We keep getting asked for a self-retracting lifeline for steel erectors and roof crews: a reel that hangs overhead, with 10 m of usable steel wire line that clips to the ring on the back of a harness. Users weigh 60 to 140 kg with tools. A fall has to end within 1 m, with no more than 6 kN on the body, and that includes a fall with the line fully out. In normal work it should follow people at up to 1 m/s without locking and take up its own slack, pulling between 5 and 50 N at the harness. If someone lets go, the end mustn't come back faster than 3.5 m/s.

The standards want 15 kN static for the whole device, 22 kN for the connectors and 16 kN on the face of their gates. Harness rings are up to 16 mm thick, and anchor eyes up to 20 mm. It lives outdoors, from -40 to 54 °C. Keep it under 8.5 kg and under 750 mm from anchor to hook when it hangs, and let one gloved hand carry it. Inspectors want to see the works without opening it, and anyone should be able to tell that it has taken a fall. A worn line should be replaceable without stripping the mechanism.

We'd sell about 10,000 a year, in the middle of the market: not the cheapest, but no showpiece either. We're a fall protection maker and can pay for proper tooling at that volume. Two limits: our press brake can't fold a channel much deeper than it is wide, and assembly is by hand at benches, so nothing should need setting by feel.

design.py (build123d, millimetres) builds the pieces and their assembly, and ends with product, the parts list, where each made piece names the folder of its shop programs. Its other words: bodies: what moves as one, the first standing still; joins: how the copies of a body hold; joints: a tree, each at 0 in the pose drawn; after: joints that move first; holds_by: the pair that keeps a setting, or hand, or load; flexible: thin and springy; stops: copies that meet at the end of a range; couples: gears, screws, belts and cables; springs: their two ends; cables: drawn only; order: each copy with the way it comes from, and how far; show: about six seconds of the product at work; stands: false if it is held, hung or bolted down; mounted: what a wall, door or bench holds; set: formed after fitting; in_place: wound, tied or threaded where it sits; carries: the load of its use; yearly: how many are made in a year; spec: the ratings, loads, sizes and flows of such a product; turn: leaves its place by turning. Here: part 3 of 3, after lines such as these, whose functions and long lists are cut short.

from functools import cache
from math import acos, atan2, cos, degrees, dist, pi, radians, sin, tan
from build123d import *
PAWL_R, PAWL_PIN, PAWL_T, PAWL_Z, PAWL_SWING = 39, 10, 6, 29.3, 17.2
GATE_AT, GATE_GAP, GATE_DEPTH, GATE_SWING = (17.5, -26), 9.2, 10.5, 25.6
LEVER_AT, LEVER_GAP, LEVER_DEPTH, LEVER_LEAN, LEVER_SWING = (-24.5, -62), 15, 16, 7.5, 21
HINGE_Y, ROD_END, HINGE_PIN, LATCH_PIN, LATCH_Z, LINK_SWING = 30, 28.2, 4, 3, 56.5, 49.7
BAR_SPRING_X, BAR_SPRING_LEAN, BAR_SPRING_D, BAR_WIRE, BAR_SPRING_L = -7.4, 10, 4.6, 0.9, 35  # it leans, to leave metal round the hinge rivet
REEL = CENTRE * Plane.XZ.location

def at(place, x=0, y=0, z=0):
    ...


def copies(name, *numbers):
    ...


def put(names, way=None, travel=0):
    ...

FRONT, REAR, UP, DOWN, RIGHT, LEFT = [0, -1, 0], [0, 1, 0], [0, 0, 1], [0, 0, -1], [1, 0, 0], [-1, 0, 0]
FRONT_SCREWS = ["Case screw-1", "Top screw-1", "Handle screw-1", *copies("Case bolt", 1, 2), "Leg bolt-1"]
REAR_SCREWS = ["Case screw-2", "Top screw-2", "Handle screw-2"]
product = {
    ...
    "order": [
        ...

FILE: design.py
        {"group": "front", "steps": [put("Front case-1"), put(copies("V insert", 1, 2, 3), REAR, 60)]},
        put("@front", FRONT, 60),
        {"group": "damper", "steps": [
            put("Damper cup-1"), put(copies("Damper shoe", 1, 2), FRONT, 35), put("Damper pinion-1", FRONT, 40),
            put("Damper washer-1", FRONT, 10), put("Damper screw-1", FRONT, 15)]},
        put("@damper", REAR, 50), put("Handle-1", [2, 0, 1], 100),
        put(["Handle bush-1", "Top bush-1"], FRONT, 20), put(["Handle bush-2", "Top bush-2"], REAR, 20),
        put(FRONT_SCREWS, FRONT, 90), put(REAR_SCREWS, REAR, 30), put(copies("Lock nut", 1, 2, 3), REAR, 30),

        {"group": "carabiner", "steps": [
            put("Carabiner gate-1"), put("Latch pin-1", RIGHT, 15), put("Sleeve spring-1", DOWN, 30),
            put("Gate spring-1", [0, sin(radians(BAR_SPRING_LEAN)), -cos(radians(BAR_SPRING_LEAN))], 40),
            put("Carabiner sleeve-1", UP, 60), put("Stop pin-1", [-1, 1, 0], 15),
            {"put": ["Carabiner body-1"], "path": [[0, -18, 0], [30, 0, 0]]},  # through the slots of the sleeve, which is held a quarter turn open
            put("Hinge rivet-1", LEFT, 20),
            {"put": ["Swivel eye-1"], "path": [[0, 0, 45], [30, 0, 0]]}]},
        put("@carabiner", UP, 30), put("Cross rivet-1", RIGHT, 30),
    ],

    "show": [
        {"move": {"lever": LEVER_SWING, "sleeve": 90}, "seconds": 0.5},
        {"move": {"hook gate": GATE_SWING, "carabiner gate": LINK_SWING}, "seconds": 0.6},
        {"move": {"hook gate": 0, "carabiner gate": 0}, "seconds": 0.5},
        {"move": {"lever": 0, "sleeve": 0}, "seconds": 0.4},
        {"move": {"drum": 135}, "seconds": 1.2},
        {"move": {"pawl 1": PAWL_SWING, "pawl 2": PAWL_SWING}, "seconds": 0.3},
        {"move": {"drum": 144}, "seconds": 0.2},
        {"move": {"drum": 234, "slip": 90}, "seconds": 1},
        {"move": {"drum": 225}, "seconds": 0.2},
        {"move": {"pawl 1": 0, "pawl 2": 0}, "seconds": 0.3},
        {"move": {"drum": 0}, "seconds": 1.2},
    ],
    "carries": [{"on": ["Hook body-1"], "newtons": 6000}],  # the greatest arrest force; the brake slips at 3.6 to 4.6 kN
    "spec": {"use": "outdoor", "celsius": [-40, 54], "size": [None, None, 680], "grams": 7660,
             "loads": [{"on": "Handle-1", "newtons": 100, "way": RIGHT, "at": at(REEL, 112, 50)}]},
}
